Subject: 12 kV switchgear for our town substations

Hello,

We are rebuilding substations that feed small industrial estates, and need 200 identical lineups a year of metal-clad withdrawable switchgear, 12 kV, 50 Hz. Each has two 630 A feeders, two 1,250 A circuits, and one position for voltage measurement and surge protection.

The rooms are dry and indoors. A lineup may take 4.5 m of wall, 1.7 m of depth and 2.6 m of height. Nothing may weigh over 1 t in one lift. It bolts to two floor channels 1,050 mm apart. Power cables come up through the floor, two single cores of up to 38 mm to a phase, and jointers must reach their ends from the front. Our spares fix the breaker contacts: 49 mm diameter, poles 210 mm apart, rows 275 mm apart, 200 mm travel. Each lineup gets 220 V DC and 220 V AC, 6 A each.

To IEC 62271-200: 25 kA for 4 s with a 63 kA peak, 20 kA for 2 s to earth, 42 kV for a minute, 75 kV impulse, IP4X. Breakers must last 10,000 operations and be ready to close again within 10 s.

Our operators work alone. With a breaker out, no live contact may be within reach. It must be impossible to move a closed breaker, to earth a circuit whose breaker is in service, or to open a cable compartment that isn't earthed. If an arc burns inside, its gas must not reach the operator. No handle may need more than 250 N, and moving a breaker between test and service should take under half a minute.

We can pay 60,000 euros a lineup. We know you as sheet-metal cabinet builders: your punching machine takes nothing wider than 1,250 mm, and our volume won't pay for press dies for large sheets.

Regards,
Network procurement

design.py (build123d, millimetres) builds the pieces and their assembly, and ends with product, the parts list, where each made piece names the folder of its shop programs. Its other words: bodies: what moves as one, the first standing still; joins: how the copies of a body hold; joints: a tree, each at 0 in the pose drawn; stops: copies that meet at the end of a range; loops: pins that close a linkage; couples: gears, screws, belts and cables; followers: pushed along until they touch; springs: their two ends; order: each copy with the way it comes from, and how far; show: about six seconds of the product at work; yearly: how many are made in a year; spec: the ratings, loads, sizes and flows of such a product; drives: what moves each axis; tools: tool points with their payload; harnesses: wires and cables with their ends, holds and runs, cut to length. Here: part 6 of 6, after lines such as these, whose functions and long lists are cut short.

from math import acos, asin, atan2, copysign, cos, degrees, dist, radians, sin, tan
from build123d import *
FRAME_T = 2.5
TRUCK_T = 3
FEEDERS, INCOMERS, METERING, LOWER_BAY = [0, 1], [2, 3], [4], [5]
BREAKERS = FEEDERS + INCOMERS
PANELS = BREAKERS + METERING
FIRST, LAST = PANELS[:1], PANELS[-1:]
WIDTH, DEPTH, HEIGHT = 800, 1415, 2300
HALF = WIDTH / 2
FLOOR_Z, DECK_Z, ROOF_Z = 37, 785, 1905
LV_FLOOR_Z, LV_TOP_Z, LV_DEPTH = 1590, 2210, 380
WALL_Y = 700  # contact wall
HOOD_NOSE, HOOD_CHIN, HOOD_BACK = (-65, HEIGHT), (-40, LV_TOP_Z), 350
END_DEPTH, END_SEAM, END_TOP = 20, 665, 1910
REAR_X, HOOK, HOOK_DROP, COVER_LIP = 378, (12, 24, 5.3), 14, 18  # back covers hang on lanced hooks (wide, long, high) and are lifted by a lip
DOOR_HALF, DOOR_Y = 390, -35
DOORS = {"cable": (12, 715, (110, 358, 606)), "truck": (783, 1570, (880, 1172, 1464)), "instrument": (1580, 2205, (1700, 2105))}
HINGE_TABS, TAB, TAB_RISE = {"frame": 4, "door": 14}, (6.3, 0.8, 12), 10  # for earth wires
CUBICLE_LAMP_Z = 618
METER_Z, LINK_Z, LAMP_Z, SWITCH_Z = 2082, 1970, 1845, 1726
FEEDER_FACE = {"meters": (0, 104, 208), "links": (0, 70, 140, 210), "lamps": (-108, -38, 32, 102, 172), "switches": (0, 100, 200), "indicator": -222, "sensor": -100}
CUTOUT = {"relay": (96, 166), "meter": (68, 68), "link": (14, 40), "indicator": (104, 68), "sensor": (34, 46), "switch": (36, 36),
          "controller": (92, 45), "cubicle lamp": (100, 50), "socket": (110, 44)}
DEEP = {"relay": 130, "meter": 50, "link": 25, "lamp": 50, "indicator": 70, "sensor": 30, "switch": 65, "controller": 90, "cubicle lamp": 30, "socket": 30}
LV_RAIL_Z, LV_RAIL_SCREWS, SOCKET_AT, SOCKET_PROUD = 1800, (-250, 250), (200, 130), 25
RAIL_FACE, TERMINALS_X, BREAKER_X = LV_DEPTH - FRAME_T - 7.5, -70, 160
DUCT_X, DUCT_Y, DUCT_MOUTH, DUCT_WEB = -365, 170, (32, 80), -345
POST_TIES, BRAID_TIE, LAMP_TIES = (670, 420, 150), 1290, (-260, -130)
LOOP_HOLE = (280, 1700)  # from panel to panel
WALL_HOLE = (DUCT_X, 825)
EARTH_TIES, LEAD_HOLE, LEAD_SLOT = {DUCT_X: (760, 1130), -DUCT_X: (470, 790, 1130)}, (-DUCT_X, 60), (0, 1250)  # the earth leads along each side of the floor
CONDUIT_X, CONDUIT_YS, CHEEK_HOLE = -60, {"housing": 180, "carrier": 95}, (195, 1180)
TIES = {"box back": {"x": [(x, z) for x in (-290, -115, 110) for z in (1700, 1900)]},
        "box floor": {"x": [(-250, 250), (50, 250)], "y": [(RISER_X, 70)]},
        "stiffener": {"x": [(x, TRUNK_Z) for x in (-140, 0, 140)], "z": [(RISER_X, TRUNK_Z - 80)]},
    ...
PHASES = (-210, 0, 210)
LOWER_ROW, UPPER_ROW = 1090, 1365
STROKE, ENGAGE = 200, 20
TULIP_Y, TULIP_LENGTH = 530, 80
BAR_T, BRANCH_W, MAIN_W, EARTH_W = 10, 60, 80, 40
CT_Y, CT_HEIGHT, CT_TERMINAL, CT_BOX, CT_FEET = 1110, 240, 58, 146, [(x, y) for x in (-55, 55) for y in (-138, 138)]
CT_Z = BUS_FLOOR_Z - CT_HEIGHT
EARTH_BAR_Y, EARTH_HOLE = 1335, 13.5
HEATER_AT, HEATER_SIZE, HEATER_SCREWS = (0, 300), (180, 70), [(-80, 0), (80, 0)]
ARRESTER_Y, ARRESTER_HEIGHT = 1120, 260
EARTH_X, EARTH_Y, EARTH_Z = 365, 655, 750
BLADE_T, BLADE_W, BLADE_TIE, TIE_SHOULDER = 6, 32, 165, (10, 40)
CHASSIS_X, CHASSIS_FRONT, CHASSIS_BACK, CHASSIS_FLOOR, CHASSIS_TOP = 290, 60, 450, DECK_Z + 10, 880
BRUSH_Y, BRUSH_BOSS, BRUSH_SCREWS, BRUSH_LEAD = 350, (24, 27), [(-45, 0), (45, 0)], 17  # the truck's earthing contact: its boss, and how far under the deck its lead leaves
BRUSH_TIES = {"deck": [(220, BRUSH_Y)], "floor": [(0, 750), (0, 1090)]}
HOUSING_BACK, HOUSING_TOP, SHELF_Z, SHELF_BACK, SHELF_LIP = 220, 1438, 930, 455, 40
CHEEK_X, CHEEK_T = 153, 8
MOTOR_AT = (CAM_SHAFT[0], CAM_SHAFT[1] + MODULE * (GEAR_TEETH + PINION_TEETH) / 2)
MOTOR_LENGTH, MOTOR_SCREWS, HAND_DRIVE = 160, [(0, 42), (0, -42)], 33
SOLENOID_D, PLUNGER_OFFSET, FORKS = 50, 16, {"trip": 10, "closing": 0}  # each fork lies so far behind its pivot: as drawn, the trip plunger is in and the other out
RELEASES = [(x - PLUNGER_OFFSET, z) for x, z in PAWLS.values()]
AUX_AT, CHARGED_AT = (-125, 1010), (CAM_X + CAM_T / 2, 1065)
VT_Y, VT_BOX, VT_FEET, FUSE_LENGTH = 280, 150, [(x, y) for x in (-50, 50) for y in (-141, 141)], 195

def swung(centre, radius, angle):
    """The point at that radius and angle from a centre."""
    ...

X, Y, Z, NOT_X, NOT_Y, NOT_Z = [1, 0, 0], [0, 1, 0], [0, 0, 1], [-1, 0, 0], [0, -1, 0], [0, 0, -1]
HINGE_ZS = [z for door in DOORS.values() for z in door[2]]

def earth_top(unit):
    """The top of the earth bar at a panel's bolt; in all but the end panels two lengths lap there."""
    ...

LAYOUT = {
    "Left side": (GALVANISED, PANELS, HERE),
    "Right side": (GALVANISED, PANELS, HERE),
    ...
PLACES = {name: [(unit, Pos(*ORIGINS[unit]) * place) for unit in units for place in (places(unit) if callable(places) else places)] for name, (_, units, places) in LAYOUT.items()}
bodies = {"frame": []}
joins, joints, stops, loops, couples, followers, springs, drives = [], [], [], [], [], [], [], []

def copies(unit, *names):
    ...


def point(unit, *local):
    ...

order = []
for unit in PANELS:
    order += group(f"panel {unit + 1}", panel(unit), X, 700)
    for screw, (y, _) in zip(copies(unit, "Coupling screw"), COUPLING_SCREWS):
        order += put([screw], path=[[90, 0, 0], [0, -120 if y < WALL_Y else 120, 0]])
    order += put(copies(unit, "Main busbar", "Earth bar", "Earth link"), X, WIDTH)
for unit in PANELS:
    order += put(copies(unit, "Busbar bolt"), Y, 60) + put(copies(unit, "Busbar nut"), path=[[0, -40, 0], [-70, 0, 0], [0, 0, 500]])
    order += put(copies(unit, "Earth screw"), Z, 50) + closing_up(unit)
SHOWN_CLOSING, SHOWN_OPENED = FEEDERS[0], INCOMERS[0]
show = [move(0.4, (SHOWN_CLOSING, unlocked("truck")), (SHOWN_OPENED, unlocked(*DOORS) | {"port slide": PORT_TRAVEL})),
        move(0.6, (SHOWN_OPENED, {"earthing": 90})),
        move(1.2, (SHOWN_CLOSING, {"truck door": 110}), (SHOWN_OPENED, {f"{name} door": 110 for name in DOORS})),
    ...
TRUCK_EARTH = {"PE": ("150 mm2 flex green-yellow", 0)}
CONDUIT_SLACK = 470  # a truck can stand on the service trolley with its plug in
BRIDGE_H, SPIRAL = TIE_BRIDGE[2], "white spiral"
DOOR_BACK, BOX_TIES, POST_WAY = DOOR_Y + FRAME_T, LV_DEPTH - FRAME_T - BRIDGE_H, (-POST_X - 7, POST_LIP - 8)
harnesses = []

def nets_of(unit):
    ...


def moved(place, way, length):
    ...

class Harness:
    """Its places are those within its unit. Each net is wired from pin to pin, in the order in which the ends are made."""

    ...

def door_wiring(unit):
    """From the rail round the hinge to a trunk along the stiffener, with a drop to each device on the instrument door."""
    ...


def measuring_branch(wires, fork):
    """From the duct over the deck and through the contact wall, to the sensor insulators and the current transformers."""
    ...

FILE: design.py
def field_wiring(unit):
    """Down the duct, and on down the post to the lamp in the lower door and to the heater."""
    side, box, duct, leaf, strip = copies(unit, "Left side", "Instrument box", "Wire duct", "Cable door", "Arrester door", "Terminal strip")
    wires, back, (left, low) = Harness(unit, "Field wiring", strip), BOX_TIES - (7 if unit in BREAKERS else 4), TIES["box back"]["x"][0]
    heaters = [wires.end(heater, "lead", (-HEATER_SIZE[0] / 2, HEATER_AT[1], FLOOR_Z + 5), NOT_X, "HEAT N1 PE", Y, 4) for heater in copies(unit, "Heater")]
    start, x = wires.terminals("field", -1)
    first, posts = wires.hold((left, back, low), NOT_X, tie=box), [wires.hold((*POST_WAY, z), NOT_Z, tie=side) for z in POST_TIES[:2 + len(heaters)]]
    down, under = [(DUCT_X, back, low), (DUCT_X, DUCT_Y, low - 40)], [(DUCT_X, DUCT_Y, DECK_Z - 45), (*POST_WAY, DECK_Z - 45)]
    wires.run(start, (x, back, low), first)
    if unit in BREAKERS:
        fork = wires.hold((DUCT_X, DUCT_Y, WALL_HOLE[1] + 60), NOT_Z)
        wires.run(first, *down, fork, duct=duct)
        wires.run(fork, *under, posts[0], cover="sleeve")
        measuring_branch(wires, fork)
    else:
        wires.run(first, *down, *under, posts[0], duct=duct)
    (x, y, z), stud, rim, lamp = wires.places[posts[1]], DOORS["cable"][2][2], DOORS["cable"][1] - FRAME_T - 4, (-CUTOUT["cubicle lamp"][0] / 2, DOOR_Y / 2, CUBICLE_LAMP_Z)
    near, far = (wires.hold((place, DOOR_Y / 2, rim), X, tie=leaf, after=f"@cable door {unit + 1}") for place in LAMP_TIES)
    wires.run(*posts)
    wires.run(posts[1], (x + 10, y + 20, z - 50), (x + 50, y + 20, z - 50), (x + 50, DOOR_Y / 2, rim - 20), near, cover=SPIRAL, slack=60)
    wires.run(near, far, (lamp[0] - 40, DOOR_Y / 2, rim), moved(lamp, NOT_X, 40), wires.end(*copies(unit, "Cubicle lamp"), "ferrule", lamp, NOT_X, nets_of(unit)["light"], Z))
    wires.run(near, moved(wires.places[near], X, 35), (LAMP_TIES[0] + 35, DOOR_Y + TAB_RISE, stud), wires.earth(stud))
    for heater in heaters:
        near, far = (wires.hold((*place, FLOOR_Z + BRIDGE_H + 4), X, tie=copies(unit, "Floor")[0]) for place in TIES["floor"]["x"])
        wires.run(posts[2], (x, y, FLOOR_Z + 30), (x, *wires.places[near][1:]), near, far, heater)


def socket_wiring(unit):
    box, socket, strip = copies(unit, "Instrument box", "Control socket", "Terminal strip")
    wires, back, (right, low) = Harness(unit, "Socket wiring", strip), BOX_TIES - 5, TIES["box back"]["x"][-2]
    start, x = wires.terminals("truck", -1)
    wires.run(start, (x, back, low), wires.hold((right, back, low), X, tie=box), (SOCKET_AT[0], back, low), (*SOCKET_AT, low),
              wires.end(socket, "ferrule", (*SOCKET_AT, LV_FLOOR_Z + DEEP["socket"]), Z, nets_of(unit)["truck"]))


def truck_wiring(unit):
    """From the control plug through its conduit to what the truck carries; laid on the bench, and plugged in once the truck is loaded."""
    def of(*names):
        return copies(unit, *names)

    wires, (frame,), wall = Harness(unit, "Truck wiring", of("Wipe bolt", "Voltage transformer")[0]), of("Mechanism housing", "Carrier frame"), HOUSING_BACK - TRUCK_T
    plug = wires.end(*of("Control socket"), "heavy-duty", (*SOCKET_AT, LV_FLOOR_Z - SOCKET_PROUD), NOT_Z, nets_of(unit)["truck"],
                     row=X, exit=Y, amps=10, keyed="coding pins for each kind of truck", after=f"@truck {unit + 1}")
    sheet, y = ("housing", wall - BRIDGE_H - 7) if unit in BREAKERS else ("carrier", CHASSIS_FRONT + TRUCK_T + 5)
    lower, middle, upper = (wires.hold((x, y, z), NOT_Z, tie=frame) for x, z in TIES[sheet]["z"])
    across, z = [wires.hold((x, y, z), X if x > CONDUIT_X else NOT_X, tie=frame) for x, z in TIES[sheet]["x"]], TIES[sheet]["x"][0][1]
    wires.run(plug, (170, 270, HOUSING_TOP + 90), (30, 330, HOUSING_TOP + 100), *[(CONDUIT_X, CONDUIT_YS[sheet], HOUSING_TOP + up) for up in (70, -15)], upper,
              cover="conduit 13", slack=CONDUIT_SLACK)
    if unit in BREAKERS:
        (trip, closer), ((trip_x, trip_z), (close_x, close_z)) = of("Release solenoid"), RELEASES
        switch = wires.end(*of("Auxiliary switch"), "ferrule", (AUX_AT[0] + 25, wall - 15, AUX_AT[1] + 20), X, "PLUS OPEN CLOSED CLOSE COIL1 TRIP COIL2", Z)
        limit = wires.end(*of("Charge switch"), "ferrule", (CHARGED_AT[0], wall - 15, CHARGED_AT[1] + 25), Z, "MOTOR RUN CHARGED", pitch=6)
        wires.run(upper, middle, lower, (CONDUIT_X, y, AUX_AT[1] + 20), switch)
        wires.run(middle, (CONDUIT_X, y, z), across[0], (15 - CHEEK_X, *CHEEK_HOLE), (close_x, *CHEEK_HOLE), wires.end(closer, "ferrule", (close_x, CHEEK_HOLE[0], close_z + SOLENOID_D / 2), Z, "COIL1 MINUS", Y))
        wires.run(middle, (CONDUIT_X, y, z), *across[1:], (trip_x, y, z), wires.end(trip, "ferrule", (trip_x, y, trip_z + SOLENOID_D / 2), Z, "COIL2 MINUS", Y))
        wires.run(across[1], (CHARGED_AT[0] + 5, y, z), limit)
        wires.run(across[2], (92, y, z), (92, y, z - 60), (92, *MOTOR_AT), wires.end(*of("Charging motor"), "lead", (MOTOR_LENGTH - CHEEK_X, *MOTOR_AT), X, "RUN MINUS PE", Y, 4))
    else:
        wires.run(upper, middle, lower)
        for transformer, x, phase, way in zip(of("Voltage transformer"), PHASES, "ABC", (across[:1], [], across[1:])):
            at = (x, VT_Y - VT_BOX, CHASSIS_TOP + 30)
            wires.run(lower, (CONDUIT_X, y, z), *way, (x, y, z), moved(at, NOT_Y, 30), wires.end(transformer, "ferrule", at, NOT_Y, f"V{phase} UN PE"))


def loop_wiring(unit):
    """The station's supplies and the measuring voltage go on to the next panel."""
    (left, y), (right, _) = TIES["box floor"]["x"]
    wires, low = Harness(unit, "Loop wiring", *copies(unit + 1, "Terminal strip")), LV_FLOOR_Z + FRAME_T + BRIDGE_H + 6
    (start, near), (end, far) = wires.terminals("bus", -1, entry=-6), wires.terminals("bus", -1, 1, 6)
    first, second = (wires.hold((x + k * WIDTH, y, low), X, tie=copies(unit + k, "Instrument box")[0]) for k, x in enumerate((right, left)))
    wires.run(start, (near, RAIL_FACE - 19, LV_RAIL_Z - 80), (near, y, low), first)
    wires.run(first, (HALF - 90, *LOOP_HOLE), (HALF + 60, *LOOP_HOLE), second, cover="conduit 13", slack=5)
    wires.run(second, (far, y, low), (far, RAIL_FACE - 7, LV_RAIL_Z - 130), end)


def door_braid(unit):
    """Earths the middle door, which has no other wires."""
    wires, (_, lower, upper), (x, y) = Harness(unit, "Door braid", f"@truck door {unit + 1}", {"PE": ("6 mm2 flex green-yellow", 0)}), DOORS["truck"][2], POST_WAY
    tie = wires.hold((x, y, BRAID_TIE), Z, tie=copies(unit, "Left side")[0])
    wires.run(wires.earth(lower, "frame"), (x - 36, y + 14, lower + 15), tie, cover="sleeve", slack=8)
    wires.run(tie, (x + 15, y + 15, BRAID_TIE + 70), (x + 40, 0, upper - 50), wires.earth(upper), cover="sleeve", slack=60)


def earth_braid(unit):
    """Welded and tied to a copper link between the earthing blades, and led along the floor to the earth bar; it bears 20 kA for 2 s."""
    (link, _, floor_sheet, screw), z, angle = copies(unit, "Blade link", "Floor", "Earth screw"), FLOOR_Z + BRIDGE_H + 11, -135
    wires, (skin, beside) = Harness(unit, "Earth braid", screw, {"PE": ("150 mm2 flex green-yellow", 0)}), (swung((EARTH_Y, EARTH_Z), BLADE_W / 2 + off, angle) for off in (3, 10))
    grip, ties = wires.hold((-110, *beside), NOT_X, tie=link), [wires.hold((DUCT_X, y, z), Y, tie=floor_sheet) for y in EARTH_TIES[DUCT_X]]
    wires.run(wires.end(link, "weld", (-45, *skin), NOT_X, "PE"), grip, cover="sleeve", slack=0.4)
    wires.run(grip, (-155, EARTH_Y - 60, EARTH_Z - 60), (-170, EARTH_Y - 110, EARTH_Z - 220), (DUCT_X, EARTH_Y - 90, z + 40), ties[0], cover="sleeve", slack=30)
    wires.run(*ties, moved(wires.places[ties[-1]], Y, 50), (-170, EARTH_BAR_Y, earth_top(unit) + 14), wires.earth_lug(NOT_X, 150), cover="sleeve")


def truck_earth_lead(unit):
    """From the truck's earthing contact along the underside of the deck, down the right side and along the floor to the earth bar."""
    contact, deck_sheet, floor_sheet, screw = copies(unit, "Truck earth", "Deck", "Metering deck", "Floor", "Metering floor", "Earth screw")
    wires, high, low = Harness(unit, "Truck earth lead", screw, TRUCK_EARTH), DECK_Z - BRUSH_LEAD, FLOOR_Z + BRIDGE_H + 11
    start, under = wires.end(contact, "lead", (BRUSH_BOSS[0] / 2, BRUSH_Y, high), X, "PE"), wires.hold((*BRUSH_TIES["deck"][0], high + 3.5), X, tie=deck_sheet)
    (x, z), ties = LEAD_HOLE, [wires.hold((-DUCT_X, y, low), Y, tie=floor_sheet) for y in EARTH_TIES[-DUCT_X]]
    wires.run(start, under, (x - 70, BRUSH_Y, high), (x, BRUSH_Y, high - 110), (x, BRUSH_Y, low), ties[0], (x, WALL_Y, z), *ties[1:],
              moved(wires.places[ties[-1]], Y, 50), (170, EARTH_BAR_Y, earth_top(unit) + 14), wires.earth_lug(X, 150), cover="sleeve")


def lower_earth_lead(unit):
    """The same for the arrester truck: under the floor, and up through a slot."""
    (floor_sheet, screw), z, (x, y) = copies(unit, "Metering floor", "Earth screw"), FLOOR_Z - BRUSH_LEAD, LEAD_SLOT
    wires = Harness(unit, "Arrester earth lead", screw, TRUCK_EARTH)
    start = wires.end(*copies(*LOWER_BAY, "Truck earth"), "lead", (0, BRUSH_Y + BRUSH_BOSS[0] / 2, z), Y, "PE")
    near, far = (wires.hold((*place, z + 3.5), Y, tie=floor_sheet) for place in BRUSH_TIES["floor"])
    wires.run(start, near, far, (x, y - 35, z), (x, y + 35, earth_top(unit) + 8), wires.earth_lug(NOT_Y, 150), cover="sleeve")


def arrester_leads(unit):
    """From each arrester up to the bolt that holds the cable bar on its current transformer."""
    y, z = CT_Y + CT_TERMINAL, CT_Z - BAR_T
    for x, phase, arrester, bolt in zip(PHASES, "ABC", copies(unit, "Cable arrester"), copies(unit, "Terminal bolt")[3:]):
        wires = Harness(unit, f"Arrester lead {phase}", arrester, {"HV": ("16 mm2 silicone red", 0)})  # its thick 12 kV insulation isn't drawn
        wires.run(wires.end(arrester, "lead", (x, ARRESTER_Y, FLOOR_Z + ARRESTER_HEIGHT), Z, f"HV{phase}"), (x, ARRESTER_Y, 500), (x, y + 70, z - 120), (x, y + 70, z - 4),
                  wires.end(bolt, "ring M12", (x, y, z), Y, f"HV{phase}", row=NOT_Z), cover="red sleeve", slack=5)


for unit in PANELS:
    own = (earth_braid, arrester_leads) if unit in BREAKERS else (lower_earth_lead,)
    for lay in (door_wiring, door_braid, field_wiring, socket_wiring, truck_wiring, truck_earth_lead, *own) + (loop_wiring,) * (unit not in LAST):
        lay(unit)

# Supplies, all from the station; its power cables end on the cable bars, its control cables on the bus terminals of the first panel
#   12 kV 1250 A: cable bar, current transformer, link bar, lower contacts, interrupter, upper contacts, branch, main busbar; in the feeders, an arrester from each cable bar to earth
#   220 V DC 6 A (DCP, DCN; PLUS, MINUS behind the control breaker), from panel to panel by the loop wiring
#     door wiring: relay 10 W, five lamps 1 W, live indicator 2 W; the cam switches choose local or remote, close or trip, and start the motor
#     socket and truck wiring: motor 80 W through the charge switch; two solenoids 200 W through the auxiliary switch
#     field wiring: two position switches tell the relay that the truck is racked out or in
#     every close command (ON), local or remote, goes through the relay, which gives one pulse (CLOSE) to a command, and none between the truck's two positions
#   220 V AC 6 A (L, N; L1, N1), by the field wiring: cubicle lamp 5 W; heater 100 W through its controller 3 W with the humidity sensor
#   5 A (IA, IB, IC, IN) from the current transformers by the field wiring, through relay and ammeters in series
#   100 V (UA, UB, UC, UN) from the voltage transformers through the last panel's control breaker to its voltmeters and to every relay
#   SA, SB, SC: sensor insulators to the live indicator. PE: the rail earths its terminal, which earths the doors and, by the plug, the truck; every floor is bolted to the earth bar
#   The star points are earthed at the terminal strip: IN in each breaker panel, UN in the last panel. Each truck wipes an earthing contact that has its own lead to the earth bar
product = {
    "name": "Metal-clad withdrawable switchgear lineup, 12 kV",
    "yearly": 200,
    "pieces": {name: what if "bought" in what else {"folder": name.lower().replace(" ", "_"), **what} for name, (what, _, _) in LAYOUT.items() if PLACES[name]},
    "bodies": bodies, "joins": joins, "joints": joints, "stops": stops, "loops": loops, "couples": couples,
    "followers": followers, "springs": springs, "drives": drives, "harnesses": harnesses, "order": order,
    "show": show,
    "tools": [{"on": copies(SHOWN_CLOSING, "Tulip")[1], "at": point(SHOWN_CLOSING, 0, TULIP_Y + TULIP_LENGTH, LOWER_ROW), "payload_kg": 0}],
    "spec": {"volts": 12000, "amps": 1250, "hz": 50, "ka": 25, "bil_kv": 75, "watts_lost": 1500, "cooling": "AN", "ip": "IP4X",
             "grams": 3500000,
             "hot": {heater: 85 for unit in INCOMERS for heater in copies(unit, "Heater")},
             "size": [len(PANELS) * WIDTH + 2 * END_DEPTH, DEPTH + COVER_LIP - HOOD_NOSE[0], HEIGHT],
             "mates": [["Fixed contact-1", "fixed contact 49"], ["Tulip-1", "tulip 49"], ["DIN rail-1", "DIN rail"], ["Control breaker-1", "DIN foot"],
                       ["Terminal strip-1", "DIN foot"], ["Meter case-1", "meter 72"], ["Red lamp-1", "22 mm device"],
                       ["Incomer door-1", "cutout 72", point(INCOMERS[0], FEEDER_FACE["meters"][0], DOOR_Y, METER_Z), NOT_Y],
                       ["Incomer door-1", "22 mm hole", point(INCOMERS[0], FEEDER_FACE["lamps"][-1], DOOR_Y, LAMP_Z), NOT_Y],
                       ["Cable bar-1", "bar end 60"], ["Earth bar-1", "bar end 40"]],
             "swap": {"pull": NOT_Y, "grip": "Beam latch-1", "release": "left latch 1", "live": False, "tools": True},
             "work": [{"drive": "crank 1", "by": "arm", "out": "truck 1", "travel": STROKE, "newtons": 900}]},
}
